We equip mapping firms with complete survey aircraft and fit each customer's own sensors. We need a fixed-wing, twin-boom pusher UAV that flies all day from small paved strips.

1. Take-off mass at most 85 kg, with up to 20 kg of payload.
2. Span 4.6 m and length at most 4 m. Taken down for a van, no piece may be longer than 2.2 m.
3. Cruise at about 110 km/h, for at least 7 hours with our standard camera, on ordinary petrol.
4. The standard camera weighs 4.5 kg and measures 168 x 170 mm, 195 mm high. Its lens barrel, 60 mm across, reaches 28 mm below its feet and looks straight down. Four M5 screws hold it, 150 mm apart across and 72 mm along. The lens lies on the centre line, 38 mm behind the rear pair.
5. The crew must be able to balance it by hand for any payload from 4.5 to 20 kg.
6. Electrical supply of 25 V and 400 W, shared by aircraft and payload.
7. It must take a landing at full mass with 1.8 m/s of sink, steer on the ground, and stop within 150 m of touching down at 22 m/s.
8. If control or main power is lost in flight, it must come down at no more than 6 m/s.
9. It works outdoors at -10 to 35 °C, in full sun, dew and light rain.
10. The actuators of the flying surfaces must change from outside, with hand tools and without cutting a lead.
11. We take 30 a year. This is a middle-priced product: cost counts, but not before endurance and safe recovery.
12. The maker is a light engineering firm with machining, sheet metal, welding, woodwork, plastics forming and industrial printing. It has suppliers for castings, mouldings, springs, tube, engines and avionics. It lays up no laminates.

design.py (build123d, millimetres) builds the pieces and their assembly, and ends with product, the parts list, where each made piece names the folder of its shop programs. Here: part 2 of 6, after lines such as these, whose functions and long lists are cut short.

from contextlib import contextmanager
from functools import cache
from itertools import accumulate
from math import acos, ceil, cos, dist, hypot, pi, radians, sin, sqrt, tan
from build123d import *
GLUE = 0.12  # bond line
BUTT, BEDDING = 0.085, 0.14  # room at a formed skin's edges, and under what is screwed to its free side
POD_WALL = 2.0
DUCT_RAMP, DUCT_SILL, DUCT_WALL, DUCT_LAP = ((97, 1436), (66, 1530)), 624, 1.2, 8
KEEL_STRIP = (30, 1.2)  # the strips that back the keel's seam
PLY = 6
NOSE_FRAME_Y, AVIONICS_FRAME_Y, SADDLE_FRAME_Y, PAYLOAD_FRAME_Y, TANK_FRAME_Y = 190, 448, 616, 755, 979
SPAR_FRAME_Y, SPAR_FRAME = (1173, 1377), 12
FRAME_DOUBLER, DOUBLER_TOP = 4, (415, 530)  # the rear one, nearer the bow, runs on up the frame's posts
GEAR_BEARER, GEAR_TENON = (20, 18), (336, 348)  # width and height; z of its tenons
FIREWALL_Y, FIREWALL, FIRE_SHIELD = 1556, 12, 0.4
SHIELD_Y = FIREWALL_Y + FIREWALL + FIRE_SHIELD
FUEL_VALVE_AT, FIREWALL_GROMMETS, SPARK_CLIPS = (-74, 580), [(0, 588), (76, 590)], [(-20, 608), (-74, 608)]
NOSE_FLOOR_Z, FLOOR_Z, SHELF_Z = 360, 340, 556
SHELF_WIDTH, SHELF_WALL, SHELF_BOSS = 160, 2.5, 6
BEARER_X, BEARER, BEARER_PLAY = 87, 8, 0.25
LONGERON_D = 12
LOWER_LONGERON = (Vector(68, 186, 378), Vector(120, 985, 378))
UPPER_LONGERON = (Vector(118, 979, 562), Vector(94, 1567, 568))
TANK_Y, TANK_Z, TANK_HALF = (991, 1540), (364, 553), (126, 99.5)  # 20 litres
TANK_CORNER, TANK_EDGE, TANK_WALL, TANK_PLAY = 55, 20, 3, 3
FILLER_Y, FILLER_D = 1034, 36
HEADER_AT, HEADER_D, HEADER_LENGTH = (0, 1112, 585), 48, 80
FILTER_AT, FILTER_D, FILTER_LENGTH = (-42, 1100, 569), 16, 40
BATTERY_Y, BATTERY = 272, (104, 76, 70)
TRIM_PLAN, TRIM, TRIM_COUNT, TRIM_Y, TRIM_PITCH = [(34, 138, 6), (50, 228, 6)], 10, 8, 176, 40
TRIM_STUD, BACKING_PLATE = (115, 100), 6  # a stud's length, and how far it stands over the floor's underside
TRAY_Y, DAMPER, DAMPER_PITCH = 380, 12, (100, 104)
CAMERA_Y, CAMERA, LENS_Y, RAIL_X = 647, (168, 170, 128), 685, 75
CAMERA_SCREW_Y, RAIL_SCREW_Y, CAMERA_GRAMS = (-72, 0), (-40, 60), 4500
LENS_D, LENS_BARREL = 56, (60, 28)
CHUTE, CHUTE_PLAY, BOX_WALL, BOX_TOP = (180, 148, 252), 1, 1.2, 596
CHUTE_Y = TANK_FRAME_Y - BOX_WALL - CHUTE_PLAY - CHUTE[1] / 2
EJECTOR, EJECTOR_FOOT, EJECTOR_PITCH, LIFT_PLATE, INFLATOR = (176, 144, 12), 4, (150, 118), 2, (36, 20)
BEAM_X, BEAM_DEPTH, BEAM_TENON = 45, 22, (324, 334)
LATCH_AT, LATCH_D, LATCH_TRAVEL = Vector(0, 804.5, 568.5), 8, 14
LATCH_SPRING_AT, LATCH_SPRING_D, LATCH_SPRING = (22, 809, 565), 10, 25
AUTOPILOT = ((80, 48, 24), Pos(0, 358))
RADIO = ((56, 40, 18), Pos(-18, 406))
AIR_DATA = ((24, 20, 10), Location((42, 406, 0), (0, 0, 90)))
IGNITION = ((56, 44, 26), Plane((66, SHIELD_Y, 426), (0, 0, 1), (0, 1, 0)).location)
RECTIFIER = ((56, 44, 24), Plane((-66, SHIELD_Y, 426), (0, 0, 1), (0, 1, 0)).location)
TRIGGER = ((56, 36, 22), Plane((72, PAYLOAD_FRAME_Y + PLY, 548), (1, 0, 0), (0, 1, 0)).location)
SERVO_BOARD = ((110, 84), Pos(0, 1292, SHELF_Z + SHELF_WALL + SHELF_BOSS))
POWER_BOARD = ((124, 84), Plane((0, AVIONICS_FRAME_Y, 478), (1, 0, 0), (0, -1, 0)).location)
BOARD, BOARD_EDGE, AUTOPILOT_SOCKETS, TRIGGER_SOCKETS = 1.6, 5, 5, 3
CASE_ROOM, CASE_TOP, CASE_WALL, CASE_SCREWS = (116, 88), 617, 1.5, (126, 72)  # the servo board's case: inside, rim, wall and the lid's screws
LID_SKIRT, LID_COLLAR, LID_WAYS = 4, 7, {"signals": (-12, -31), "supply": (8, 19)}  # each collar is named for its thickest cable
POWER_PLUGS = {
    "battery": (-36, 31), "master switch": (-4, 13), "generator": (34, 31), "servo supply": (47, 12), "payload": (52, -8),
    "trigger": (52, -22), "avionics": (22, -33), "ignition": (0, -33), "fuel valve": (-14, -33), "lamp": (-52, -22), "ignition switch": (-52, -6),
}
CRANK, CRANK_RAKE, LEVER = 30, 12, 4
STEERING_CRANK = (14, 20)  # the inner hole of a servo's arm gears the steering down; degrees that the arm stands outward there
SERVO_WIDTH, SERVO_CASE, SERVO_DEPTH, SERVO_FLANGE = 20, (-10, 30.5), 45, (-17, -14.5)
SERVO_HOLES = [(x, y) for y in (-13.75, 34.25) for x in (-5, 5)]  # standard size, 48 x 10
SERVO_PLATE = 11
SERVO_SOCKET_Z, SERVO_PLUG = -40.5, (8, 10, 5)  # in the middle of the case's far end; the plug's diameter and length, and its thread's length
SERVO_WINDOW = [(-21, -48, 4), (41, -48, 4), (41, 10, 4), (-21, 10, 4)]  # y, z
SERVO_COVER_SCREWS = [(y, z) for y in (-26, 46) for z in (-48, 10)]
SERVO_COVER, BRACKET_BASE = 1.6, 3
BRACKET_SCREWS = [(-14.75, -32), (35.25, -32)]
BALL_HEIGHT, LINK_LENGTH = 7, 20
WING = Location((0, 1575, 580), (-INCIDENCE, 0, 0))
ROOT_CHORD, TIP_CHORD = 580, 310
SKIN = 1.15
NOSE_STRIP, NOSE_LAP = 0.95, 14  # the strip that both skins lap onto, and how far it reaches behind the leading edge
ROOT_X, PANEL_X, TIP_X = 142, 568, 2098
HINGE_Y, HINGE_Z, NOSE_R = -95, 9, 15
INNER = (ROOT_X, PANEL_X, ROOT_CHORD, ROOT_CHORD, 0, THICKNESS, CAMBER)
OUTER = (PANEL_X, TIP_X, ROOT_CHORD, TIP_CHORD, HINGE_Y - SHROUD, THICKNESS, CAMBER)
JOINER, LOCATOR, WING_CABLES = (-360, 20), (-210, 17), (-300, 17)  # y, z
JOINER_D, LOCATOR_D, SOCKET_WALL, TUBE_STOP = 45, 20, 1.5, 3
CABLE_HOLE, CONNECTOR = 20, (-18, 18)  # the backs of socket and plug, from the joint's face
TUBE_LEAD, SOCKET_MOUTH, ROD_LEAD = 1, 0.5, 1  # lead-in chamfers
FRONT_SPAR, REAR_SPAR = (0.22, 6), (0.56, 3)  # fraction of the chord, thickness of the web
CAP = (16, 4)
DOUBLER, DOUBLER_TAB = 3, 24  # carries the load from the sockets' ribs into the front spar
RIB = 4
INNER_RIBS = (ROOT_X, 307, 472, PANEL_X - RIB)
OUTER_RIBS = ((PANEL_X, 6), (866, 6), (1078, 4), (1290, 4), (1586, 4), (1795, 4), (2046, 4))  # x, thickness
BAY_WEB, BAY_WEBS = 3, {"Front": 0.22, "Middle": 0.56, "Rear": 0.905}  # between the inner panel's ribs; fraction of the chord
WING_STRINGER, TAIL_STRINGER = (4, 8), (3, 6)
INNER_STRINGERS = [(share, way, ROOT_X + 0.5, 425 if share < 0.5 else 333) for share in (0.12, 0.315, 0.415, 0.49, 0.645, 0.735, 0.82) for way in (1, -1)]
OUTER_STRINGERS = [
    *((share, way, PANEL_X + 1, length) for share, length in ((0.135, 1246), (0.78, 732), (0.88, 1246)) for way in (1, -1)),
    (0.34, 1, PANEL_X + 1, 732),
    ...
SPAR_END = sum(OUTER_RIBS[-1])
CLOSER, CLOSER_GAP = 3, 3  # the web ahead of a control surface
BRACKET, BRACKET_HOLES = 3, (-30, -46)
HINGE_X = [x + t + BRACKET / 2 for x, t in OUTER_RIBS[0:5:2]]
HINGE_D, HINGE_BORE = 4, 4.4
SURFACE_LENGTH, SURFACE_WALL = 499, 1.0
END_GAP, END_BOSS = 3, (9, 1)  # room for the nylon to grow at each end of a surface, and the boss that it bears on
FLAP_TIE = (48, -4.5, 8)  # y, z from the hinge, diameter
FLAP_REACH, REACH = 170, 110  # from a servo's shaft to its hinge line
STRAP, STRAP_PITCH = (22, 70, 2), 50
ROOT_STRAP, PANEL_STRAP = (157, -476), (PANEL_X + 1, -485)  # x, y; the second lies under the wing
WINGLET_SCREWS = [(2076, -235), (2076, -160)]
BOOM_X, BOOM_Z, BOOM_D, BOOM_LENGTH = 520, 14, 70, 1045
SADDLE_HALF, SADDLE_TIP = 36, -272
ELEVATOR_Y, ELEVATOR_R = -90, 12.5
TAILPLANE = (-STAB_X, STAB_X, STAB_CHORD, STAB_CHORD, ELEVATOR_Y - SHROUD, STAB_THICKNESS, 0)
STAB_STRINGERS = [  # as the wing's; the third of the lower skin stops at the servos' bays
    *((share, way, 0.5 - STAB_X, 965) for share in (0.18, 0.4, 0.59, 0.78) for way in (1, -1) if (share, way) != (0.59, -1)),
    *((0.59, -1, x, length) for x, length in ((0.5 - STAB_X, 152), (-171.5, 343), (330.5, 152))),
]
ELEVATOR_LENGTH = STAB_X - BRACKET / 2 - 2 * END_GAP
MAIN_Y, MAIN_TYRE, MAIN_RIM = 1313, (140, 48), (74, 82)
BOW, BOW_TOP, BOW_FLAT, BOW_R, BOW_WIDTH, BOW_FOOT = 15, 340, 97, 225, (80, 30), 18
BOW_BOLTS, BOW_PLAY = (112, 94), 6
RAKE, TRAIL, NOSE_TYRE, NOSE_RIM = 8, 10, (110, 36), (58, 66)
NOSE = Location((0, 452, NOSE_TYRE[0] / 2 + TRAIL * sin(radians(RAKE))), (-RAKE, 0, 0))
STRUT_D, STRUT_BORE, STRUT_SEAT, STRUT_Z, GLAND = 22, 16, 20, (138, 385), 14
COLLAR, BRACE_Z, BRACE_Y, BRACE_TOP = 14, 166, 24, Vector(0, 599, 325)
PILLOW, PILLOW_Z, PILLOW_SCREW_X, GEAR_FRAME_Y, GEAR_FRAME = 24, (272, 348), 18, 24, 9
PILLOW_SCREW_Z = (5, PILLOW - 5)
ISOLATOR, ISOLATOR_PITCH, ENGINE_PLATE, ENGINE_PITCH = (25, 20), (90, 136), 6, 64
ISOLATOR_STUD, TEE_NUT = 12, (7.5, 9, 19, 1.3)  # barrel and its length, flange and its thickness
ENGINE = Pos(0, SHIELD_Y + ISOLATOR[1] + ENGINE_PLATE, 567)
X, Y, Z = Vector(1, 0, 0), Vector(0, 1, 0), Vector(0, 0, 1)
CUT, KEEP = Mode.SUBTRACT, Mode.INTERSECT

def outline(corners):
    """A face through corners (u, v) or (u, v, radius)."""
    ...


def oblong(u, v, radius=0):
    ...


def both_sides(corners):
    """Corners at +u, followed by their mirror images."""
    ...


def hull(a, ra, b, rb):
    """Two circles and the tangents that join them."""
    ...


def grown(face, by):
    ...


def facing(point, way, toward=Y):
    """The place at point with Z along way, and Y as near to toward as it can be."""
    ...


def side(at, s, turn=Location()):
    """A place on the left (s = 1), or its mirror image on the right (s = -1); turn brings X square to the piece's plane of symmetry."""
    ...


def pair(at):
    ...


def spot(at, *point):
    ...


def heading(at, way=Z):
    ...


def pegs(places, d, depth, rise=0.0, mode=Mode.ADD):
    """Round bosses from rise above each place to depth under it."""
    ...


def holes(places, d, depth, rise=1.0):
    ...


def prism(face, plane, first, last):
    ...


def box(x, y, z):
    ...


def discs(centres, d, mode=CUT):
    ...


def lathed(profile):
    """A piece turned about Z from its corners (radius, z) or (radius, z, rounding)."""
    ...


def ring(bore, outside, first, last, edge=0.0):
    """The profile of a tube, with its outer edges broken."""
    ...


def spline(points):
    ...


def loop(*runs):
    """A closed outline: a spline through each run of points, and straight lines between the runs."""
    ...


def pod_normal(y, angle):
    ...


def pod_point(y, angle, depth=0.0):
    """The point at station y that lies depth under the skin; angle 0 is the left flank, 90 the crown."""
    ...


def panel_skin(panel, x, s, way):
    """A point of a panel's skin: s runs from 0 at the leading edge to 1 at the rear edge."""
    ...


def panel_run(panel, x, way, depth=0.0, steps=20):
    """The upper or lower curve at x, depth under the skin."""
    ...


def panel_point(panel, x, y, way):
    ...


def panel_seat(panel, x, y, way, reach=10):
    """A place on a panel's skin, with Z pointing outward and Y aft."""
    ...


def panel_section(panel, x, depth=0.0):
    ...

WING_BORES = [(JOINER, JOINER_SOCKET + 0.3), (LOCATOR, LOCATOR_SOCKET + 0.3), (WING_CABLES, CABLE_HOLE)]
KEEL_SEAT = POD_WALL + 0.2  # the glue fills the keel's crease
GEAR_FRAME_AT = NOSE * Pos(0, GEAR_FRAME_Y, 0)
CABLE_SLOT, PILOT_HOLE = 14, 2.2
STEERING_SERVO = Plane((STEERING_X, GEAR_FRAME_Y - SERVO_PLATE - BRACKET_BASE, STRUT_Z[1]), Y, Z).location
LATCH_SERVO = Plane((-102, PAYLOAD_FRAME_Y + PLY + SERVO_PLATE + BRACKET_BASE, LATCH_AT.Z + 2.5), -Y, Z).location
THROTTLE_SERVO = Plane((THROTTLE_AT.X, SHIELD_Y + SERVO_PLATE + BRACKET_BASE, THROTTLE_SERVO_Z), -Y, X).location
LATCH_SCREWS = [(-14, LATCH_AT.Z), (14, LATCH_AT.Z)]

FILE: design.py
def bracket_screws(servo):
    """Where a servo bracket's screws enter it."""
    return [servo * facing((SERVO_PLATE + BRACKET_BASE, y, z), X) for y, z in BRACKET_SCREWS]


def frame_blank(at, thickness, top=None, under=POD_WALL + GLUE):
    """The pod's inside where a frame stands, as (x, z) of the frame's place."""
    back, normal = at.inverse(), heading(at, Y)
    run = []
    for k in range(25):
        found = []
        for depth in (0, thickness):
            origin = spot(at, 0, depth, 0)
            y = origin.Y
            for _ in range(4):
                point = pod_point(y, -90 + 7.5 * k, under)
                y = origin.Y - normal.Z / normal.Y * (point.Z - origin.Z)
            found.append(spot(back, *point))
        away = pod_normal(y, -90 + 7.5 * k)
        point = min(found, key=Vector(away.X, 0, away.Z).dot)
        run.append((point.X if 0 < k < 24 else 0, point.Z))
    blank = Face(Wire([spline(run), spline([(-x, z) for x, z in run[::-1]])]))
    return (blank & oblong((-200, 200), (0, top))).face() if top else blank


def keel_notch(at):
    width, thick = KEEL_STRIP
    return oblong((-width / 2 - 0.3, width / 2 + 0.3), (200, 400)) - frame_blank(at, PLY, under=KEEL_SEAT + thick + GLUE)


def longeron_holes(at, thickness, longeron):
    a, b = (spot(at.inverse(), *p) for p in longeron)
    way = (b - a) / (b.Y - a.Y)
    p = a + way * (thickness / 2 - a.Y)
    reach = Vector(way.X, way.Z) * (thickness / 2 + 0.5)
    slot = hull(Vector(p.X, p.Z) - reach, LONGERON_D / 2 + 0.06, Vector(p.X, p.Z) + reach, LONGERON_D / 2 + 0.06)
    add([slot, Rot(0, 180, 0) * slot], mode=CUT)


def cable_slots(x, z):
    add([oblong((s * x - CABLE_SLOT / 2, s * x + CABLE_SLOT / 2), z, 5) for s in (1, -1)], mode=CUT)


def seen_in(at, places):
    return [(p.X, p.Z) for p in ((at.inverse() * place).position for place in places)]


def make_nose_frame():
    at = Pos(0, NOSE_FRAME_Y, 0)
    notch = keel_notch(at)
    with BuildPart() as frame:
        with BuildSketch(Plane.XZ):
            add(frame_blank(at, PLY, 420))
            add([oblong((-54, 54), (NOSE_FLOOR_Z, 500)), notch], mode=CUT)
            longeron_holes(at, PLY, LOWER_LONGERON)
        extrude(amount=-PLY)
    return frame.part


def make_avionics_frame():
    """Its panel carries the power board by the corners, far from the petrol; the loom passes under it."""
    at, ((length, width), board) = Pos(0, AVIONICS_FRAME_Y, 0), POWER_BOARD
    z = board.position.Z
    with BuildPart() as frame:
        with BuildSketch(Plane.XZ):
            add(frame_blank(at, PLY, 436))
            add(outline(both_sides([(118, 430), (length / 2 + 10, z + width / 2 + 6, 8)])))
            add(outline(both_sides([(70, NOSE_FLOOR_Z), (70, 392, 8), (114, 396, 10), (114, 422, 10)])), mode=CUT)
            add([oblong((-length / 2 + a, length / 2 - a), (z - width / 2 + b, z + width / 2 - b), 3) for a, b in ((4, 14), (14, 4))], mode=CUT)
            discs(seen_in(at, board_screws(POWER_BOARD)), PILOT_HOLE)
            add(oblong((-45, 45), (331, 347), 7), mode=CUT)
            longeron_holes(at, PLY, LOWER_LONGERON)
        extrude(amount=-PLY)
    return frame.part


def make_gear_frame():
    with BuildPart() as frame:
        with BuildSketch(Plane.XZ):
            add(frame_blank(GEAR_FRAME_AT, GEAR_FRAME, STRUT_Z[1] + 4))
            discs([(s * PILLOW_SCREW_X, z + dz) for s in (1, -1) for z in PILLOW_Z for dz in PILLOW_SCREW_Z], 5.5)
            discs(seen_in(GEAR_FRAME_AT, bracket_screws(NOSE * STEERING_SERVO)), 3.2)
            discs([(0, 322)], 34)
            discs([(-58, 354)], 40)
            cable_slots(114, (333, 380))
            longeron_holes(GEAR_FRAME_AT, GEAR_FRAME, LOWER_LONGERON)
        extrude(amount=-GEAR_FRAME)
    return frame.part


def make_saddle_frame():
    with BuildPart() as frame:
        with BuildSketch(Plane.XZ):
            add(frame_blank(Pos(0, SADDLE_FRAME_Y, 0), PLY, FLOOR_Z))
        extrude(amount=-PLY)
    return frame.part


def beam_mortises():
    half = PLY / 2 + GLUE
    add([oblong((s * BEAM_X - half, s * BEAM_X + half), (BEAM_TENON[0], BEAM_TENON[1] + GLUE)) for s in (1, -1)], mode=CUT)


def make_floor_beam():
    """Two of them take the ejector's recoil from the floor to the payload and tank frames."""
    front, back, (low, high) = PAYLOAD_FRAME_Y + PLY, TANK_FRAME_Y, BEAM_TENON
    with BuildPart() as beam:
        with BuildSketch(Plane.YZ):
            add([oblong((front, back), (FLOOR_Z - BEAM_DEPTH, FLOOR_Z)), oblong((front - PLY, back + PLY), (low, high))])
        extrude(amount=PLY / 2, both=True)
    return beam.part


def make_payload_frame():
    at = Pos(0, PAYLOAD_FRAME_Y, 0)
    notch = keel_notch(at)
    with BuildPart() as frame:
        with BuildSketch(Plane.XZ):
            add(frame_blank(at, PLY))
            add([outline(both_sides([(86.2, FLOOR_Z), (86.2, 392, 10), (110, 420, 20), (110, 515, 30)])), notch], mode=CUT)
            discs(seen_in(at, bracket_screws(LATCH_SERVO)) + LATCH_SCREWS, 3.2)
            discs(seen_in(at, ear_screws(TRIGGER)), PILOT_HOLE)
            cable_slots(128, (436, 492))
            beam_mortises()
            longeron_holes(at, PLY, LOWER_LONGERON)
        extrude(amount=-PLY)
    return frame.part


def make_tank_frame():
    at = Pos(0, TANK_FRAME_Y, 0)
    notch = keel_notch(at)
    with BuildPart() as frame:
        with BuildSketch(Plane.XZ):
            add(frame_blank(at, PLY, 576))
            add(notch, mode=CUT)
            add([oblong((s * 58 - 46, s * 58 + 46), z, 24) for s in (1, -1) for z in ((372, 446), (462, 536))], mode=CUT)
            beam_mortises()
            longeron_holes(at, PLY, LOWER_LONGERON)
            longeron_holes(at, PLY, UPPER_LONGERON)
        extrude(amount=-PLY)
    return frame.part


def tank_section(y, depth=0.0):
    half = TANK_HALF[0] + (TANK_HALF[1] - TANK_HALF[0]) * (y - TANK_Y[0]) / (TANK_Y[1] - TANK_Y[0]) - depth
    return oblong((-half, half), (TANK_Z[0] + depth, TANK_Z[1] - depth), TANK_CORNER - depth)


BEARER_TAB = (586, 626)
FRAME_DOUBLER_Y = (SPAR_FRAME_Y[0] + SPAR_FRAME, SPAR_FRAME_Y[1] - FRAME_DOUBLER)


def gear_mortises():
    half = GEAR_BEARER[0] / 2 + 0.2
    add([oblong((s * BOW_BOLTS[0] / 2 - half, s * BOW_BOLTS[0] / 2 + half), (GEAR_TENON[0] - GLUE, GEAR_TENON[1] + GLUE)) for s in (1, -1)], mode=CUT)


def make_spar_frame(k):
    at = Pos(0, SPAR_FRAME_Y[k], 0)
    with BuildPart() as frame:
        with BuildSketch(Plane.XZ):
            add(frame_blank(at, SPAR_FRAME, 642))
            add(tank_section(SPAR_FRAME_Y[k], -TANK_PLAY), mode=CUT)
            add(oblong((-SHELF_WIDTH / 2 + 6, SHELF_WIDTH / 2 - 6), (500, 604), 10), mode=CUT)
            add(oblong((-SHELF_WIDTH / 2 - GLUE, SHELF_WIDTH / 2 + GLUE), (540, SHELF_Z + SHELF_WALL + GLUE)), mode=CUT)
            gear_mortises()
            add([oblong((s * BEARER_X - BEARER / 2 - BEARER_PLAY, s * BEARER_X + BEARER / 2 + BEARER_PLAY), (BEARER_TAB[0] - 0.2, BEARER_TAB[1] + 0.2)) for s in (1, -1)], mode=CUT)
            longeron_holes(at, SPAR_FRAME, UPPER_LONGERON)
        extrude(amount=-SPAR_FRAME)
    return frame.part


def make_frame_doubler(k):
    """Bonded to a spar frame, it leads the landing load round the tank."""
    with BuildPart() as doubler:
        with BuildSketch(Plane.XZ):
            add(frame_blank(Pos(0, FRAME_DOUBLER_Y[k], 0), FRAME_DOUBLER, DOUBLER_TOP[k]))
            add(tank_section(SPAR_FRAME_Y[k] - FRAME_DOUBLER * k, -TANK_PLAY), mode=CUT)
            gear_mortises()
        extrude(amount=-FRAME_DOUBLER)
    return doubler.part


ISOLATORS = [(s * ISOLATOR_PITCH[0] / 2, t * ISOLATOR_PITCH[1] / 2) for s in (1, -1) for t in (1, -1)]


TEE_NUTS = [facing((x, FIREWALL_Y, ENGINE.position.Z + z), -Y) for x, z in ISOLATORS]
CLIP_SCREW = 8  # from the lead


def on_shield(spots):
    return [facing((x, SHIELD_Y, z), Y, Z) for x, z in spots]


def clip_screws():
    return [at * Pos(0, CLIP_SCREW, 0) for at in on_shield(SPARK_CLIPS)]


def firewall_holes(isolator, screw):
    discs(seen_in(Location(), TEE_NUTS), isolator)
    discs(seen_in(Location(), bracket_screws(THROTTLE_SERVO)), 3.2)
    discs(seen_in(Location(), ear_screws(IGNITION) + ear_screws(RECTIFIER) + clip_screws()), screw)
    discs(FIREWALL_GROMMETS, CABLE_HOLE)
    discs([FUEL_VALVE_AT], 12.2)
    x, z = DUCT_RAMP[1][0] - DUCT_WALL - GLUE, DUCT_SILL - DUCT_WALL - GLUE
    add([oblong(sorted((s * x, s * 200)), (z, 740)) for s in (1, -1)], mode=CUT)


def make_firewall():
    at = Pos(0, FIREWALL_Y, 0)
    with BuildPart() as frame:
        with BuildSketch(Plane.XZ):
            add(frame_blank(at, FIREWALL))
            firewall_holes(TEE_NUT[0], PILOT_HOLE)
            longeron_holes(at, FIREWALL, UPPER_LONGERON)
        extrude(amount=-FIREWALL)
    return frame.part


def make_fire_shield():
    """Faces the firewall toward the engine."""
    with BuildPart() as shield:
        with BuildSketch(Plane.XZ):
            add(frame_blank(Pos(0, FIREWALL_Y + FIREWALL, 0), FIRE_SHIELD))
            firewall_holes(6.6, 3.2)
        extrude(amount=-FIRE_SHIELD)
    return shield.part


def make_wing_bearer():
    """Carries the wing's sockets between the spar frames."""
    front, back = SPAR_FRAME_Y[0] + SPAR_FRAME, SPAR_FRAME_Y[1]
    low, high = BEARER_TAB
    with BuildPart() as bearer:
        with BuildSketch(Plane.YZ):
            add(outline([(front, 570), (back, 570), (back, low), (back + SPAR_FRAME, low), (back + SPAR_FRAME, high), (back, high), (back, 642), (front, 642), (front, high), (front - SPAR_FRAME, high), (front - SPAR_FRAME, low), (front, low)]))
            for centre, d in WING_BORES:
                discs([tuple(spot(WING, 0, *centre))[1:]], d)
            discs([(1319, 606)], 48)
        extrude(amount=BEARER / 2, both=True)
    return bearer.part


BOW_HOLES = [(s * BOW_BOLTS[0] / 2, t * BOW_BOLTS[1] / 2) for s in (1, -1) for t in (1, -1)]
GEAR_BEARER_HOLES = [facing((0, MAIN_Y + t * BOW_BOLTS[1] / 2, BOW_TOP), -Z) for t in (1, -1)]


def make_gear_bearer():
    """The bow is bolted under two of them; their tenons pass through doublers and spar frames."""
    front, back = FRAME_DOUBLER_Y[0] + FRAME_DOUBLER, FRAME_DOUBLER_Y[1]
    (low, high), top, tenon = GEAR_TENON, BOW_TOP + GEAR_BEARER[1], FRAME_DOUBLER + SPAR_FRAME
    with BuildPart() as bearer:
        with BuildSketch(Plane.YZ):
            add(outline([
                (front - tenon, low), (front + 6, low), (front + 18, BOW_TOP), (back - 4, BOW_TOP), (back, low), (back + tenon, low),
                (back + tenon, high), (back, high), (back, top), (front, top), (front, high), (front - tenon, high),
            ]))
        extrude(amount=GEAR_BEARER[0] / 2, both=True)
        holes(GEAR_BEARER_HOLES, 6, GEAR_BEARER[1] + 1)
    return bearer.part


TRIM_HOLES = [(s * TRIM_PITCH / 2, TRIM_Y) for s in (1, -1)]


def make_backing_plate():
    """Under the nose floor, for the trim weights' studs."""
    with BuildPart() as plate:
        with BuildSketch():
            with Locations((0, TRIM_Y)):
                RectangleRounded(TRIM_PITCH + 24, 24, 4)
            discs(TRIM_HOLES, 6)
        extrude(amount=-BACKING_PLATE)
    return plate.part


def make_trim_weight():
    with BuildPart() as weight:
        with BuildSketch():
            add(outline(both_sides(TRIM_PLAN)))
            discs(TRIM_HOLES, 6.6)
        extrude(amount=TRIM)
    return weight.part


DAMPERS = [(s * DAMPER_PITCH[0] / 2, TRAY_Y + t * DAMPER_PITCH[1] / 2) for s in (1, -1) for t in (1, -1)]
NOSE_FLOOR, BATTERY_STRAP = PLY, (25, 1.2)


def make_nose_floor():
    slot = (BATTERY_Y - BATTERY_STRAP[0] / 2 - 1, BATTERY_Y + BATTERY_STRAP[0] / 2 + 1)
    with BuildPart() as floor:
        with BuildSketch():
            add(outline(both_sides([(40, 134, 8), (53, NOSE_FRAME_Y + PLY), (66, 240), (69.8, 400), (69.8, AVIONICS_FRAME_Y + PLY)])))
            discs(DAMPERS, 3.4)
            discs(TRIM_HOLES, 6.6)
            add([oblong((s * (BATTERY[0] / 2 + 1) - 2.5, s * (BATTERY[0] / 2 + 1) + 2.5), slot) for s in (1, -1)], mode=CUT)
            add(oblong((-34, 34), (330, 430), 20), mode=CUT)
        extrude(amount=NOSE_FLOOR)
    return floor.part


ANCHOR_SCREWS = [(s * 14, BRACE_TOP.Y) for s in (1, -1)]
RAIL_SCREWS = [(s * RAIL_X, CAMERA_Y + y) for s in (1, -1) for y in RAIL_SCREW_Y]
EJECTOR_SCREWS = [(s * EJECTOR_PITCH[0] / 2, t * EJECTOR_PITCH[1] / 2) for s in (1, -1) for t in (1, -1)]


def make_payload_floor():
    """The notch in its front edge lets a key reach the strut's screws."""
    front = round(GEAR_FRAME_AT.position.Y + GEAR_FRAME / cos(radians(RAKE)) + (FLOOR_Z + PLY - GEAR_FRAME_AT.position.Z) * tan(radians(RAKE)) + 0.1, 1)
    with BuildPart() as floor:
        with BuildSketch():
            add(outline(both_sides([(28, front + 36, 8), (28, front), (72, front), (86, 570), (86, TANK_FRAME_Y)])))
            discs([(0, LENS_Y)], LENS_BARREL[0] + 4)
            discs(ANCHOR_SCREWS, 5.5)
            discs(RAIL_SCREWS, 4.5)
            add(oblong((-34, 34), (772, 820), 20), mode=CUT)
            discs([(0, CHUTE_Y)], INFLATOR[0] + 4)
            discs([(x, CHUTE_Y + y) for x, y in EJECTOR_SCREWS], PILOT_HOLE)
        extrude(amount=PLY)
    return floor.part


RAIL = 6


def make_payload_rail():
    with BuildPart() as rail:
        with BuildSketch():
            RectangleRounded(18, CAMERA[1], 3)
            discs([(0, y) for y in CAMERA_SCREW_Y], 5)
            discs([(0, y) for y in RAIL_SCREW_Y], 4)
        extrude(amount=RAIL)
    return rail.part


def make_longeron(ends):
    return lathed(ring(LONGERON_D - 2, LONGERON_D, 0, round((ends[1] - ends[0]).length)))


# ---------------------------------------------------------------- equipment

EAR = 2


def ear_screws(unit):
    (length, _, _), at = unit
    return [at * Pos(s * (length / 2 + 5), 0, 0) for s in (1, -1)]


def board_screws(board):
    (length, width), at = board
    return [at * Pos(s * (length / 2 - BOARD_EDGE), t * (width / 2 - BOARD_EDGE), 0) for s in (1, -1) for t in (1, -1)]


def make_unit(unit, sockets=2):
    """A bought box of electronics, with two ears and a row of keyed sockets."""
    length, width, height = unit[0]
    with BuildPart() as case:
        with BuildSketch():
            RectangleRounded(length, width, 3)
        extrude(amount=height)
        chamfer(case.edges().group_by(Axis.Z)[-1], 1)
        with BuildSketch():
            SlotOverall(length + 20, 10)
            discs([(s * (length / 2 + 5), 0) for s in (1, -1)], 3.4)
        extrude(amount=EAR)
        with BuildSketch(Plane.XY.offset(height)):
            with GridLocations(length / sockets, 0, sockets, 1):
                Rectangle(length / sockets - 5, 8)
                Rectangle(length / sockets - 7, 6, mode=CUT)
        extrude(amount=3)
    return case.part


MASTER_PEGS = [Vector(POWER_PLUGS["master switch"]) + Vector(s * 8.02, -3.18) for s in (1, -1)]  # of a Mega-Fit header, 2 x 2
GENERATOR_PEGS = [Vector(POWER_PLUGS["generator"]) + Vector(-3.01, s * 6.17) for s in (1, -1)]  # of a Mega-Fit header, 2 x 1


def make_board(board, peg_holes=()):
    length, width = board[0]
    with BuildPart() as laminate:
        with BuildSketch():
            Rectangle(length, width)
            discs(board_screws(((length, width), Pos())), 3.2)
            for centre in peg_holes:
                discs([centre], 3)
        extrude(amount=BOARD)
    return laminate.part


TRAY = 3
TRAY_UNITS = (AUTOPILOT, RADIO, AIR_DATA)


def make_avionics_tray():
    with BuildPart() as tray:
        with BuildSketch():
            with Locations((0, TRAY_Y)):
                RectangleRounded(DAMPER_PITCH[0] + 18, DAMPER_PITCH[1] + 18, 8)
                with GridLocations(22, 22, 3, 4):
                    RegularPolygon(9, 6, mode=CUT)
            discs([at for unit in TRAY_UNITS for at in ear_screws(unit)], 12, Mode.ADD)
            discs(DAMPERS, 3.4)
            discs([at for unit in TRAY_UNITS for at in ear_screws(unit)], 3)
        extrude(amount=TRAY)
    return tray.part


def make_damper():
    return lathed([(1.5, 0), (5, 0), (5, 1), (4, DAMPER / 2, 10), (5, DAMPER - 1), (5, DAMPER), (1.5, DAMPER)])


def make_shelf():
    """Lies over the tank, with clips for header tank and filter and bosses for the servo board."""
    top = SHELF_Z + SHELF_WALL
    bosses = board_screws(SERVO_BOARD)
    with BuildPart() as shelf:
        add(box((-SHELF_WIDTH / 2, SHELF_WIDTH / 2), (TANK_FRAME_Y + PLY, FIREWALL_Y), (SHELF_Z, top)))
        holes(Pos(0, FILLER_Y, top), FILLER_D + 14, 5)
        add([prism(oblong((-32, 32), (y - 20, y + 20), 12), Plane.XY, SHELF_Z - 1, top + 1) for y in (1215, 1428, 1500)], mode=CUT)
        pegs(bosses, 7.5, SHELF_BOSS + 1)
        holes(bosses, 2.3, SHELF_BOSS + SHELF_WALL + 1)
        for (x, y, z), d, length in ((HEADER_AT, HEADER_D, HEADER_LENGTH), (FILTER_AT, FILTER_D, FILTER_LENGTH)):
            barb = sqrt((d / 2) ** 2 - (d / 2 - 0.6) ** 2)
            for s in (1, -1):
                with BuildSketch(Plane.XZ.offset(-y - s * length / 4)):
                    discs([(x, z)], d + 4, Mode.ADD)
                    add(oblong((x - d / 4, x + d / 4), (SHELF_Z + 1, z)))
                    discs([(x, z)], d + 0.1)
                    add(outline([(x - d / 2 + 0.6, z + barb), (x + d / 2 - 0.6, z + barb), (x + d / 2 + 0.4, z + barb + 2), (x + d, z + barb + 2), (x + d, z + d), (x - d, z + d), (x - d, z + barb + 2), (x - d / 2 - 0.4, z + barb + 2)]), mode=CUT)
                extrude(amount=4, both=True)
                add(box((x - 5, x + 5), sorted((y + s * (length / 2 + 0.2), y + s * (length / 2 + 2.2))), (SHELF_Z + 1, z - d / 4)))
    return shelf.part


CASE_AT = Pos(0, SERVO_BOARD[1].position.Y, CASE_TOP)
CASE_SEATS = [Pos(s * CASE_SCREWS[0] / 2, t * CASE_SCREWS[1] / 2) for s in (1, -1) for t in (1, -1)]
CASE_WAYS = pair(facing((CASE_ROOM[0] / 2, *tuple(spot(CASE_AT.inverse() * WING, 0, *WING_CABLES))[1:]), X, Z))
LID_GROMMETS = [facing((x, y, CASE_WALL + LID_COLLAR), -Z) for x, y in LID_WAYS.values()]


def case_rim(margin=0.0):
    half, length = CASE_SCREWS[0] / 2 + 4 + margin, CASE_ROOM[1] / 2 + CASE_WALL + margin
    return oblong((-half, half), (-length, length), 4 + margin)

def make_board_case():
    """Stands round the servo board; the wings' leads leave it by a grommet on each side. Z = 0 on its rim."""
    room, depth = oblong(*((-v / 2, v / 2) for v in CASE_ROOM), 2), CASE_TOP - SHELF_Z - SHELF_WALL
    with BuildPart() as case:
        add([prism(grown(room, CASE_WALL), Plane.XY, -depth, 0), prism(case_rim(), Plane.XY, -CASE_WALL, 0)])
        pegs(CASE_SEATS, 7.5, 10)
        pegs(CASE_WAYS, CABLE_HOLE + 4, 0, BEARER)
        add(prism(room, Plane.XY, -depth, 0), mode=CUT)
        holes(CASE_SEATS, 2.3, 11)
        holes(CASE_WAYS, CABLE_HOLE, 1, BEARER + 1)
    return case.part


def make_case_lid():
    """Its skirt sheds drips, and its two grommets stand on collars, above any water that lies on it."""
    with BuildPart() as lid:
        add(prism(case_rim(0.3 + 1), Plane.XY, -LID_SKIRT, CASE_WALL))
        add(prism(case_rim(0.3), Plane.XY, -LID_SKIRT, 0), mode=CUT)
        pegs(LID_GROMMETS, CABLE_HOLE + 4, 0, LID_COLLAR)
        holes(LID_GROMMETS, CABLE_HOLE, 1, CASE_WALL + LID_COLLAR)
        holes(CASE_SEATS, 3.2, 0, CASE_WALL + 1)
    return lid.part


def tank_body(depth):
    with BuildPart() as solid:
        loft([Plane.XZ.offset(-y).location * tank_section(y, depth) for y in (TANK_Y[0] + depth, TANK_Y[1] - depth)], ruled=True)
        ends = solid.faces().sort_by(Axis.Y)
        fillet(ends[0].edges() + ends[-1].edges(), TANK_EDGE - depth)
    return solid.part


FILLER_AT = Pos(0, FILLER_Y, TANK_Z[1])


def make_tank():
    outside, inside = tank_body(0), tank_body(TANK_WALL)
    with BuildPart() as tank:
        add(outside)
        add(inside, mode=CUT)
        holes(FILLER_AT, FILLER_D, 8)
    return tank.part


TANK_PAD = (120, 36, FIREWALL_Y - TANK_Y[1])  # as squeezed, from 22
FRONT_TANK_PAD = (120, 16, TANK_Y[0] - TANK_FRAME_Y - PLY)  # as squeezed, from 9


def make_tank_tape(k):
    """Lines a spar frame's opening; drawn as squeezed, from 4."""
    with BuildPart() as tape:
        with BuildSketch(Plane.XZ):
            add(tank_section(SPAR_FRAME_Y[k], -TANK_PLAY))
            add(tank_section(SPAR_FRAME_Y[k]), mode=CUT)
            add(oblong((-SHELF_WIDTH / 2 - 2, SHELF_WIDTH / 2 + 2), (500, 600)), mode=CUT)
        extrude(amount=-SPAR_FRAME)
    return tape.part


BUNG_NIPPLES = [Rot(0, 0, angle) * Pos(16.5, 0, 18) for angle in (180, 0, 135)]  # feed, vent, fill


def make_tank_cap():
    """A rubber bung that its centre nut swells against the hole, drawn as swollen."""
    with BuildPart() as cap:
        add(lathed([(0, -10), (FILLER_D / 2 + 0.5, -10, 1), (FILLER_D / 2 + 0.5, 0), (22, 0), (22, 8, 1), (8, 8), (8, 18, 2), (0, 18)]))
        pegs(BUNG_NIPPLES, 4, 10)
        holes(BUNG_NIPPLES, 2, 29)
    return cap.part


def make_canister(d, length):
    """Header tank or filter, with a nipple at each end."""
    half = length / 2
    return lathed([(1, -half - 8), (2, -half - 8), (2, -half), (d / 2, -half, d / 10), (d / 2, half, d / 10), (2, half), (2, half + 8), (1, half + 8)])


def make_pack(size, radius):
    with BuildPart() as pack:
        Box(*size, align=(Align.CENTER, Align.CENTER, Align.MIN))
        fillet(pack.edges(), radius)
    return pack.part


def make_battery_strap():
    width, thick = BATTERY_STRAP
    inside = oblong((-BATTERY[0] / 2, BATTERY[0] / 2), (-NOSE_FLOOR, BATTERY[2]), 0.5)
    with BuildPart() as strap:
        with BuildSketch(Plane.XZ):
            add(grown(inside, thick))
            add(inside, mode=CUT)
        extrude(amount=width / 2, both=True)
    return strap.part


CAMERA_FOOT, CAMERA_TOWER = 7, (90, 195)


def make_camera():
    """A mapping camera with its recorder and cradle, as one block."""
    feet = [Pos(s * RAIL_X, y, CAMERA_FOOT) for s in (1, -1) for y in CAMERA_SCREW_Y]
    lens = facing((0, LENS_Y - CAMERA_Y, -LENS_BARREL[1]), -Z)
    with BuildPart() as camera:
        Box(*CAMERA, align=(Align.CENTER, Align.CENTER, Align.MIN))
        fillet(camera.edges().filter_by(Axis.Y).group_by(Axis.Z)[-1], 25)
        add(prism(oblong((-62, 62), (0, CAMERA_TOWER[1]), 20), Plane.XZ, CAMERA[1] / 2 - CAMERA_TOWER[0], CAMERA[1] / 2))
        add([prism(oblong((-9, 12), (-9, 9), 6), at * Rot(0, 0, 180 * (at.position.X < 0)), 0, CAMERA[2]) for at in feet], mode=CUT)
        holes(feet, 5.5, CAMERA_FOOT + 1)
        pegs(lens, *LENS_BARREL)
        holes(lens, LENS_D, 6)
        add(lens * (Solid.make_sphere(60, Plane((0, 0, -61))) & box((-30, 30), (-30, 30), (-7, 0))))
    return camera.part


def make_parachute_box():
    """Keeps the pack square under its hatch, and away from leads and linkage."""
    inside = oblong((-CHUTE[0] / 2 - CHUTE_PLAY, CHUTE[0] / 2 + CHUTE_PLAY), (-CHUTE[1] / 2 - CHUTE_PLAY, CHUTE[1] / 2 + CHUTE_PLAY), 20)
    height = BOX_TOP - FLOOR_Z - PLY
    with BuildPart() as liner:
        add(prism(grown(inside, BOX_WALL), Plane.XY, 0, height))
        add(prism(inside, Plane.XY, BOX_WALL, height), mode=CUT)
        holes(Pos(0, 0, BOX_WALL), INFLATOR[0] + 4, BOX_WALL + 1)
        holes([Pos(x, y, BOX_WALL) for x, y in EJECTOR_SCREWS], 3.4, BOX_WALL + 1)
    return liner.part


def make_ejector():
    """A tray with the gas generator under it. The pack stands on its lid, which is sewn to the folded bag inside; the bag keeps its gas."""
    length, width, height = EJECTOR
    with BuildPart() as ejector:
        with BuildSketch():
            RectangleRounded(length, width, 18)
            discs(EJECTOR_SCREWS, 3.4)
        extrude(amount=height)
        with BuildSketch(Plane.XY.offset(height)):
            RectangleRounded(length - 4, width - 4, 16)
        extrude(amount=LIFT_PLATE)
        with BuildSketch(Plane.XY.offset(EJECTOR_FOOT)):
            add([hull((x, y), 5, (1.2 * x, 1.2 * y), 5) for x, y in EJECTOR_SCREWS])
        extrude(amount=height, mode=CUT)
        pegs(Pos(), *INFLATOR)
    return ejector.part


EYE_SWING = 18  # the cover's eye moves forward as it rises


def make_latch_block():
    x, y, z = LATCH_SPRING_AT
    face = PAYLOAD_FRAME_Y + PLY
    with BuildPart() as block:
        add(prism(oblong((-24, 32), (face, y + 10), 3), Plane.XY, LATCH_AT.Z - 11, LATCH_AT.Z + 11))
        add(box((-3.5, 3.5), (LATCH_AT.Y - EYE_SWING, y + 20), (LATCH_AT.Z - 9, 600)), mode=CUT)
        holes(facing(LATCH_AT + X * 12, X), LATCH_D + 0.4, 40, 0)
        holes(Pos(x, y, z), LATCH_SPRING_D + 0.8, 0, 30)
        holes([facing((u, face, v), -Y) for u, v in LATCH_SCREWS], 2.3, 15)
    return block.part


LATCH_PIN = [(0, -37), (3.5, -37), (4, -36.5), (4, 7), (2.8, 8.5), (0, 8.5)]
LATCH_EYE, LATCH_FLAT = -31, (2.5, -25.5)


def make_latch_pin():
    with BuildPart() as pin:
        add(lathed(LATCH_PIN))
        add(box((-5, 5), (LATCH_FLAT[0], 5), (-40, LATCH_FLAT[1])), mode=CUT)
        holes(facing((0, 4, LATCH_EYE), Y), 3, 9)
    return pin.part


def make_spring(outer, wire, fitted):
    return lathed(ring(outer - 2 * wire, outer, 0, fitted))


def make_toggle_switch(d, body):
    """Z = 0 on the inside of the skin; its bush has a thread of 0.75 pitch."""
    width, length, depth = body
    bush = d / 2 + 5.5
    with BuildPart() as switch:
        add(lathed([(0, 0), (d / 2, 0), (d / 2, bush), (0.2 * d, bush), (0.25 * d, bush + d + 4, 0.2 * d), (0, bush + d + 4)]))
        add([box((-width / 2, width / 2), (-length / 2, length / 2), (-depth, 0)), box((-4, 4), (-0.4, 0.4), (-depth - 5, -depth))])
    return switch.part


MASTER_SWITCH, IGNITION_SWITCH, FILLER_VALVE = (16, 28, 20), (12, 14, 13), 28


def make_filler_valve():
    """Shuts by itself when the pump's nozzle is drawn out."""
    return lathed([(1, -FILLER_VALVE), (2, -FILLER_VALVE), (2, -18), (8, -18), (8, 0), (6, 0), (6, 10), (3, 10), (3, -6), (1, -6)])


FUEL_VALVE, CLIP_LIFT = (34, 20, 8), 3.3  # lengths of body, neck and nipples; height of the lead in a clip


def make_fuel_valve():
    """Shut unless the ignition is live. Z = 0 on the firewall's front face."""
    body, neck, nipple = FUEL_VALVE
    return lathed([(1, -body - nipple), (2, -body - nipple), (2, -body), (11, -body, 2), (11, 0), (6, 0), (6, neck), (2, neck), (2, neck + nipple), (1, neck + nipple)])


def make_lead_clip():
    with BuildPart() as clip:
        with BuildSketch(Plane.YZ):
            discs([(0, CLIP_LIFT)], 2 * CLIP_LIFT - 0.1, Mode.ADD)
            add(oblong((0, CLIP_SCREW + 4), (0, EAR)))
            discs([(0, CLIP_LIFT)], 5)
        extrude(amount=5, both=True)
        holes(Pos(0, CLIP_SCREW, EAR), 3.4, EAR + 1)
    return clip.part


def make_lamp():
    """A red LED in a bush like the switches'."""
    with BuildPart() as lamp:
        add(lathed([(0, -8), (4.5, -8), (4.5, 0), (3, 0), (3, 7), (2.2, 7), (2.2, 10, 2.1), (0, 10)]))
        add(box((-1.5, 1.5), (-0.25, 0.25), (-12, -8)))
    return lamp.part


# ---------------------------------------------------------------- servos and linkages

SERVO_FACE = Plane((0, 0, 0), Y, X)  # a servo's (y, z), looking at its plate
PLUG_SEAT = facing((0, SERVO_CASE[1], SERVO_SOCKET_Z), Y)


def make_servo():
    with BuildPart() as case:
        add(prism(oblong((-SERVO_WIDTH / 2, SERVO_WIDTH / 2), SERVO_CASE, 2), Plane.XY, -SERVO_DEPTH, -9))
        with BuildSketch(Plane.XY.offset(SERVO_FLANGE[0])):
            add(oblong((-9.5, 9.5), (SERVO_CASE[0] - 7, SERVO_CASE[1] + 7), 2))
            discs(SERVO_HOLES, 3.2)
        extrude(amount=SERVO_FLANGE[1] - SERVO_FLANGE[0])
        add(prism(hull((0, 0), 8.5, (0, 14), 5), Plane.XY, -9, -7))
        holes(Pos(0, 0, -7), 6.06, 10)
        holes(PLUG_SEAT, 6, SERVO_PLUG[2] + 0.5)
    return case.part


def make_servo_plug():
    """Its threaded ring turns on the contacts, so a servo is changed without cutting its lead."""
    d, length, threaded = SERVO_PLUG
    return lathed([(0, -threaded), (3, -threaded), (3, 0), (d / 2, 0), (d / 2, length - 3), (d / 2 - 1.5, length), (0, length)])


def lever_arm(hub):
    """An arm along Y under Z = 0, tapped M3 for a ball link."""
    with BuildSketch(Plane.XY.offset(-LEVER)) as arm:
        add(hull((0, 0), hub / 2, (0, CRANK), 4))
        discs([(0, CRANK)], 3)
    return arm.sketch


def make_servo_arm():
    arm = lever_arm(11)
    with BuildPart() as output:
        extrude(arm, amount=LEVER)
        pegs(Pos(), 10, 6.8)
        pegs(Pos(), 6, 16.8)
        pegs(Pos(), 5.5, 0, 0.6)
        holes(Pos(0, STEERING_CRANK[0], 0), 3, LEVER + 1)
    return output.part


def make_link_ball():
    with BuildPart() as ball:
        add(Solid.make_sphere(3.4, Plane((0, 0, BALL_HEIGHT / 2))))
        pegs(Pos(), 4.4, 0, BALL_HEIGHT)
        holes(Pos(), 3.05, 1, BALL_HEIGHT + 1)
    return ball.part


def make_link_eye():
    with BuildPart() as eye:
        pegs(Pos(0, 0, BALL_HEIGHT / 2), 9.6, 2, 2)
        shank = facing((0, LINK_LENGTH, BALL_HEIGHT / 2), Y)
        pegs(shank, 5.6, LINK_LENGTH - 5)
        add(box((-2, 2), (3, 6), (BALL_HEIGHT / 2 - 2, BALL_HEIGHT / 2 + 2)))
        add(Solid.make_sphere(3.44, Plane((0, 0, BALL_HEIGHT / 2))), mode=CUT)
        holes(shank, 3, 13)
    return eye.part


def servo_lugs(bottom):
    """The two posts that a servo's flange is screwed to."""
    for y in ((SERVO_CASE[0] - 9, SERVO_CASE[0] - 0.4), (SERVO_CASE[1] + 0.4, SERVO_CASE[1] + 9)):
        add(box((-9, SERVO_PLATE + 0.5), y, (bottom, SERVO_FLANGE[0])))
    holes([Pos(x, y, SERVO_FLANGE[0]) for x, y in SERVO_HOLES], 2.3, 9)


def servo_cover_outline(margin=0.0):
    (y0, z0), (y1, z1) = SERVO_COVER_SCREWS[0], SERVO_COVER_SCREWS[-1]
    return oblong((y0 - 5 - margin, y1 + 5 + margin), (z0 - 5 - margin, z1 + 5 + margin), 5 + margin)


def servo_cover_screws(x=SERVO_PLATE + SERVO_COVER):
    return [facing((x, y, z), X) for y, z in SERVO_COVER_SCREWS]


def make_servo_cover():
    with BuildPart() as cover:
        with BuildSketch(SERVO_FACE.offset(SERVO_PLATE)):
            add(servo_cover_outline())
            add(oblong((-17, 20), (-LEVER - 1, 1.2), 1), mode=CUT)
            discs(SERVO_COVER_SCREWS, 3.2)
        extrude(amount=SERVO_COVER)
        servo_lugs(-28)
    return cover.part


def make_servo_frame():
    """Bonded inside a skin, to take the cover's screws."""
    with BuildPart() as frame:
        with BuildSketch(SERVO_FACE):
            add(servo_cover_outline(1))
            add(outline(SERVO_WINDOW), mode=CUT)
        extrude(amount=-2.2)
        pegs(servo_cover_screws(0), 7.5, 8)
        holes(servo_cover_screws(0), 2.3, 9)
    return frame.part


def make_servo_bracket():
    with BuildPart() as bracket:
        add(box((SERVO_PLATE, SERVO_PLATE + BRACKET_BASE), (SERVO_CASE[0] - 9, SERVO_CASE[1] + 9), (-41, -9)))
        servo_lugs(-41)
        holes(bracket_screws(Location()), 2.3, 14)
        add(prism(oblong((-20, SERVO_PLUG[0] / 2 + 1), (-60, SERVO_SOCKET_Z + SERVO_PLUG[0] / 2 + 1), 3), Plane.XZ, -50, -SERVO_CASE[1]), mode=CUT)
    return bracket.part


HORN_TAB, HORN_TOP = (8, 36), 2


def horn_pin(reach=CRANK, rake=CRANK_RAKE):
    return Vector(0, reach * sin(radians(rake)), -reach * cos(radians(rake)))


def make_horn(reach=CRANK):
    """In the frame of its control surface, whose hinge line is X."""
    pin = horn_pin(reach)
    with BuildPart() as horn:
        with BuildSketch(Plane.YZ):
            add(outline([(HORN_TAB[0], HORN_TOP), (HORN_TAB[0], -15, 3), (pin.Y - 8, pin.Z - 4.5, 3), (pin.Y + 4, pin.Z - 4.5, 3), (HORN_TAB[1], -13, 3), (HORN_TAB[1], HORN_TOP)]))
            discs([(pin.Y, pin.Z)], 3)
            discs([(16, -4), (28, -4)], 4.5)
        extrude(amount=LEVER / 2, both=True)
    return horn.part


# ---------------------------------------------------------------- control surfaces


def surface_profile(x, radius, chord, drop, wall=0.0):
    """A round nose on the hinge line and a straight run to the trailing edge; with wall, the room inside."""
    share = 1 - wall / (radius - 1)
    return Plane.YZ.offset(x).location * hull((0, 0), radius - wall, ((chord - 1) * share, -drop * share), 1)


def control_surface(ends, radii, chord, drop, horn=None, bays=4):
    """A hollow flap about X, with ribs that bear on the hinge rod and a slot for the horn."""

    def length_of(x0, x1, wall=0.0):
        faces = [surface_profile(x, radii[0] + (radii[1] - radii[0]) * (x - ends[0]) / (ends[1] - ends[0]), chord, drop, wall) for x in (x0, x1)]
        return Solid.extrude(faces[0], X * (x1 - x0)) if radii[0] == radii[1] else Solid.make_loft([f.outer_wire() for f in faces], ruled=True)

    ribs = [(x - 0.8, x + 0.8) for x in (ends[0] + (ends[1] - ends[0]) * k / bays for k in range(1, bays)) if horn is None or abs(x - horn) > 40]
    walls = sorted([(ends[0], ends[0] + 3), *ribs, *([(horn - 6, horn + 6)] if horn is not None else []), (ends[1] - 3, ends[1])])
    with BuildPart() as surface:
        add(length_of(*ends))
        add([length_of(a[1], b[0], SURFACE_WALL) for a, b in zip(walls, walls[1:])], mode=CUT)
        holes(facing((ends[1], 0, 0), X), HINGE_BORE, ends[1] - ends[0] + 1)
        if horn is not None:
            add(box((horn - LEVER / 2 - 0.15, horn + LEVER / 2 + 0.15), (HORN_TAB[0] - 0.15, HORN_TAB[1] + 0.15), (-20, HORN_TOP)), mode=CUT)
    return surface.part


def end_bosses(half):
    """The thrust boss at each end of a surface, with a funnel that finds the rod."""
    d, height = END_BOSS
    ends = pair(facing((half + height, 0, 0), X))
    pegs(ends, d, height)
    add([Solid.make_cone(HINGE_BORE / 2, HINGE_BORE / 2 + 1.2, 1.2, Plane(at).offset(-1.2)) for at in ends], mode=CUT)


def make_wing_surface(horn):
    """Flaps and ailerons have one section, and are the same left and right."""
    half = SURFACE_LENGTH / 2
    shell = control_surface((-half, half), (NOSE_R, NOSE_R), -HINGE_Y, HINGE_Z, 0 if horn else None)
    with BuildPart() as surface:
        add(shell)
        end_bosses(half)
        holes(facing((half, *FLAP_TIE[:2]), X), FLAP_TIE[2] + 0.2, SURFACE_LENGTH + 1)
    return surface.part


def make_elevator():
    half = ELEVATOR_LENGTH / 2
    shell = control_surface((-half, half), (ELEVATOR_R, ELEVATOR_R), -ELEVATOR_Y, 0, 0)
    with BuildPart() as surface:
        add(shell)
        end_bosses(half)
        holes(facing((half, 44, 0), X), 7, ELEVATOR_LENGTH + 1)
    return surface.part


def make_hinge_bracket():
    with BuildPart() as bracket:
        with BuildSketch(Plane.YZ):
            add(oblong((-54, 6), (-6, 6), 5.9))
            discs([(0, 0)], HINGE_D + 0.03)
            discs([(y, 0) for y in BRACKET_HOLES], 3)
        extrude(amount=BRACKET / 2, both=True)
    return bracket.part


def make_rod(d, length, lead=0.0):
    return lathed(ring(0, d, 0, length, lead))


def make_tube(outside, bore, length, lead=0.0):
    return lathed(ring(bore, outside, 0, length, lead))


def make_socket(d, length):
    """The tube that a wing tube of diameter d slides in."""
    r, q, m = d / 2 + 0.1, d / 2 + SOCKET_WALL, SOCKET_MOUTH
    return lathed([(r, m), (r + m, 0), (q, 0), (q, length), (r + m, length), (r, length - m)])


# ---------------------------------------------------------------- wing

SURFACE_X = [x + BRACKET / 2 + END_GAP + SURFACE_LENGTH / 2 for x in HINGE_X]
RIB_END = HINGE_Y - NOSE_R - CLOSER_GAP - CLOSER
STAB_RIB_END = ELEVATOR_Y - ELEVATOR_R - CLOSER_GAP - CLOSER


def skin(panel, way):
    def run(x, depth):
        nose, *rest = panel_run(panel, x, way, depth)
        return [nose + Z * (way * BUTT), *rest]

    first, last = panel[0] + BUTT, panel[1] - BUTT
    return Solid.make_loft([loop(run(x, 0), run(x, SKIN)[::-1]) for x in (first + (last - first) * k / 4 for k in range(5))])


def sunk_servo(panel, x, y):
    """The place of a servo whose cover lies on the lower skin and whose arm swings in the plane x."""
    middle = sum(p[0] for p in SERVO_COVER_SCREWS) / 4
    along = panel_point(panel, x, y - middle + 36, -1) - panel_point(panel, x, y - middle - 36, -1)
    out = along.cross(X).normalized()
    base = panel_point(panel, x, y, -1)
    lift = max((panel_point(panel, x + dx, y - middle + dy, -1) - base).dot(out) for dx in (-17, 51) for dy in range(-40, 41, 10))
    return Plane(base + out * (lift + BEDDING - SERVO_PLATE) - X * (LEVER / 2), out, -X).location


FLAP_SERVO = sunk_servo(OUTER, SURFACE_X[1], HINGE_Y - FLAP_REACH)
AILERON_SERVO = sunk_servo(OUTER, SURFACE_X[2], HINGE_Y - REACH)
ELEVATOR_X = BRACKET / 2 + END_GAP + ELEVATOR_LENGTH / 2
ELEVATOR_SERVO = sunk_servo(TAILPLANE, ELEVATOR_X, ELEVATOR_Y - REACH)
ROOT_STRAP_AT = panel_seat(INNER, *ROOT_STRAP, 1) * Rot(0, 0, -90)  # Y points outboard
PANEL_STRAP_AT = panel_seat(INNER, *PANEL_STRAP, -1) * Location((0, 0, BEDDING), (0, 0, 90))
WINGLET_SEATS = [panel_seat(OUTER, x, y, 1, 3) for x, y in WINGLET_SCREWS]


def strap_screws(at):
    """The inboard or forward screw first."""
    return [at * Pos(0, t * STRAP_PITCH / 2, 0) for t in (-1, 1)]


def servo_window(servo):
    """The opening for a servo, seen from above."""
    corners = [spot(servo, SERVO_PLATE, y, z) for y, z, _ in SERVO_WINDOW]
    return oblong(*((round(min(v), 1) - 0.3, round(max(v), 1) + 0.3) for v in list(zip(*corners))[:2]), 4)


def saddle_plan(gap=0.0):
    half = SADDLE_HALF + gap
    return outline([(-half, 20), (-half, -150, 300), (-17 - gap, SADDLE_TIP - gap, 19 + gap), (17 + gap, SADDLE_TIP - gap, 19 + gap), (half, -150, 300), (half, 20)])


def skin_cuts(panel, way):
    """What is routed out of a left skin, and what is drilled in it."""
    if panel == INNER:
        return [Pos(BOOM_X, 0) * saddle_plan(GLUE)], [(strap_screws(ROOT_STRAP_AT)[1] if way > 0 else strap_screws(PANEL_STRAP_AT)[0], 6.6)]
    if way > 0:
        return [], [(at, 4.5) for at in WINGLET_SEATS if panel == OUTER]
    servos = [FLAP_SERVO, AILERON_SERVO] if panel == OUTER else [ELEVATOR_SERVO]
    windows, drilled = [servo_window(at) for at in servos], [(at * p, 3.4) for at in servos for p in servo_cover_screws(SERVO_PLATE)]
    if panel == OUTER:
        return windows, drilled + [(strap_screws(PANEL_STRAP_AT)[1], 6.6)]
    return windows + [windows[0].mirror(Plane.YZ)], drilled + [(side(at, -1), d) for at, d in drilled]


@cache
def make_skin(panel, way):
    windows, drilled = skin_cuts(panel, way)
    with BuildPart() as sheet:
        add(skin(panel, way))
        for at, d in drilled:
            holes(at * Rot(0, 0, 45), d, 5, 3)
        for face in windows:
            add(prism(face, Plane.XY, -80, 80), mode=CUT)
    return sheet.part


STRIP_DEPTHS = (SKIN + GLUE, SKIN + GLUE + NOSE_STRIP)


def strip_place(panel):
    """The middle of a panel's leading edge, with X along it."""
    first, last = (panel_skin(panel, x, 0, 1) for x in (panel[0], min(panel[1], SPAR_END)))
    return Plane((first + last) / 2, last - first, Z).location


def strip_length(panel):
    return round(2 * (strip_place(panel).position - panel_skin(panel, panel[0], 0, 1)).length) - 6


def nose_section(panel, x, depth):
    return loop(panel_run(panel, x, 1, depth)[7::-1] + panel_run(panel, x, -1, depth)[1:8])


def nose_body(panel, depth, overrun=10):
    """The front of a panel, depth under its skin, seen from its strip's place."""
    ends = panel[0] - overrun, min(panel[1], SPAR_END) + overrun
    return strip_place(panel).inverse() * Solid.make_loft([nose_section(panel, x, depth) for x in ends], ruled=True)


@cache
def make_nose_strip(panel):
    half = strip_length(panel) / 2
    with BuildPart() as strip:
        add(nose_body(panel, STRIP_DEPTHS[0]))
        add(box((-half, half), (-5, NOSE_LAP), (-50, 50)), mode=KEEP)
        add(nose_body(panel, STRIP_DEPTHS[1]), mode=CUT)
    return strip.part


def rib_blank(panel, x, end):
    """A rib's outline, set back at its nose for the strip."""
    whole, under = (Plane.YZ.offset(x).to_local_coords(Face(wire)) for wire in (panel_section(panel, x, SKIN + GLUE), nose_section(panel, x, STRIP_DEPTHS[1] + GLUE)))
    notch = panel_skin(panel, x, 0, 1).Y + NOSE_LAP + 1
    return ((whole & oblong((notch, end), (-100, 100))) + (under & oblong((-700, notch), (-100, 100)))).face()


def height_at(panel, x, y, depth=SKIN + GLUE):
    """Bottom and top of the room between the skins."""
    return [panel_point(panel, x, y, way).Z - way * depth / abs(heading(panel_seat(panel, x, y, way, 0.5)).Z) for way in (-1, 1)]


STRINGERS = {INNER: (WING_STRINGER, INNER_STRINGERS), OUTER: (WING_STRINGER, OUTER_STRINGERS), TAILPLANE: (TAIL_STRINGER, STAB_STRINGERS)}


@cache
def stringer_place(panel, share, way, x):
    """The middle of a stringer's section at x, with Z along it and Y toward its skin."""
    first, last = (panel_skin(panel, end, sqrt(share), way) for end in panel[:2])
    middle, depth = (first + last) / 2, STRINGERS[panel][0][1]
    at = facing(first, last - first, heading(panel_seat(panel, middle.X, middle.Y, way, 1))) * Pos(0, -SKIN - GLUE - depth / 2, 0)
    return at * Pos(0, 0, (x - at.position.X) / heading(at).X)


def crosses(stringer, x, thick):
    _, _, first, length = stringer
    return first < x + thick and x < first + length


def stringer_notches(panel, x, thick):
    """The notches of the rib at x, each square to its skin, and the wood or metal that stays round their feet."""
    (width, depth), stringers = STRINGERS[panel]
    notches, feet = [], []
    for share, way, *_ in (row for row in stringers if crosses(row, x, thick)):
        at = stringer_place(panel, share, way, x + thick / 2)
        run, out = heading(at), heading(at, Y)
        seen = facing((at.position.Y, at.position.Z, 0), Z, (out.Y, out.Z, 0))
        across, down = (abs(heading(seen, axis).dot(Vector(run.Y, run.Z))) * thick / run.X for axis in (X, Y))
        half = (width / run.X + across) / 2 + 0.1
        notches.append(seen * oblong((-half, half), (-(depth + down) / 2 - 0.05, depth)))
        foot = half + thick + 0.5
        feet.append(seen * outline(both_sides([(foot, depth / 4), (foot, -depth / 2 - foot, thick + 0.5)])))
    return notches, feet


def make_stringer(section, length):
    with BuildPart() as stringer:
        Box(*section, length, align=(Align.CENTER, Align.CENTER, Align.MIN))
    return stringer.part


def lightening(panel, x, y0, y1, web=9):
    (a0, a1), (b0, b1) = height_at(panel, x, y0), height_at(panel, x, y1)
    ra, rb = (min((high - low) / 2 - web, (y1 - y0) / 2 - 3) for low, high in ((a0, a1), (b0, b1)))
    add(hull((y0 + ra, (a0 + a1) / 2), ra, (y1 - rb, (b0 + b1) / 2), rb), mode=CUT)


def notch_rib(panel, x, thick):
    notches, feet = stringer_notches(panel, x, thick)
    add(feet)
    add(notches, mode=CUT)


def socket_holes():
    for centre, d in WING_BORES:
        discs([centre], d)


def make_inner_rib():
    with BuildPart() as rib:
        with BuildSketch(Plane.YZ):
            add(rib_blank(INNER, ROOT_X, -18))
            for y0, y1, web in ((-555, -460, 12), (-445, -394, 9), (-186, -112, 9)):
                lightening(INNER, ROOT_X, y0, y1, web)
            notch_rib(INNER, ROOT_X, RIB)
            socket_holes()
        extrude(amount=RIB / 2, both=True)
    return rib.part


def bay_web_place(name, bay):
    return Pos((INNER_RIBS[bay] + RIB + INNER_RIBS[bay + 1]) / 2, (BAY_WEBS[name] - 1) * ROOT_CHORD, 0)


def make_bay_web(name, bay):
    """Bonded to two ribs and both skins of the inner panel, it closes the box that carries the boom's moment."""
    y, half = bay_web_place(name, bay).position.Y, (INNER_RIBS[bay + 1] - INNER_RIBS[bay] - RIB) / 2 - 0.05
    lows, highs = zip(*(height_at(INNER, ROOT_X, y + t * BAY_WEB / 2) for t in (-1, 1)))
    with BuildPart() as web:
        with BuildSketch(Plane.XZ):
            add(oblong((-half, half), (max(lows), min(highs))))
        extrude(amount=BAY_WEB / 2, both=True)
    return web.part


def spar_y(spar, x):
    return (spar[0] - 1) * (ROOT_CHORD + (TIP_CHORD - ROOT_CHORD) * (x - PANEL_X) / (TIP_X - PANEL_X))


def spar_way(spar):
    return Vector(1, spar_y(spar, 1) - spar_y(spar, 0), 0).normalized()


def spar_edges(spar, x):
    """Bottom and top of a spar's web. The front one has a straight cap on each edge, and the rear one follows the skins."""
    def room(x, width, inset):
        lows, highs = zip(*(height_at(OUTER, x, spar_y(spar, x) + t * width / 2) for t in (-1, 1)))
        return max(lows) + inset, min(highs) - inset

    if spar == REAR_SPAR:
        return room(x, spar[1], 0)
    ends = [room(end, *CAP) for end in (PANEL_X, SPAR_END)]
    return [a + (b - a) * (x - PANEL_X) / (SPAR_END - PANEL_X) for a, b in zip(*ends)]


def spar_place(spar):
    """X along the web and Y across it, from the root rib's inboard face."""
    return Plane((PANEL_X, spar_y(spar, PANEL_X), 0), spar_way(spar), Z).location


def crossing(spar, own, other):
    """Width of the slot in a board own thick that takes a board other thick, where a spar crosses a rib."""
    way = spar_way(spar)
    return (other + own * way.Y) / way.X + 0.3


DOUBLER_Y = FRONT_SPAR[1] / 2 + GLUE + DOUBLER / 2


def doubler_tab(k, play=0.0):
    """Bottom and top of the doubler's tab in the first or second rib."""
    x, thick = OUTER_RIBS[k]
    middle = sum(spar_edges(FRONT_SPAR, x + thick / 2)) / 2
    return middle - DOUBLER_TAB / 2 - play, middle + DOUBLER_TAB / 2 + play
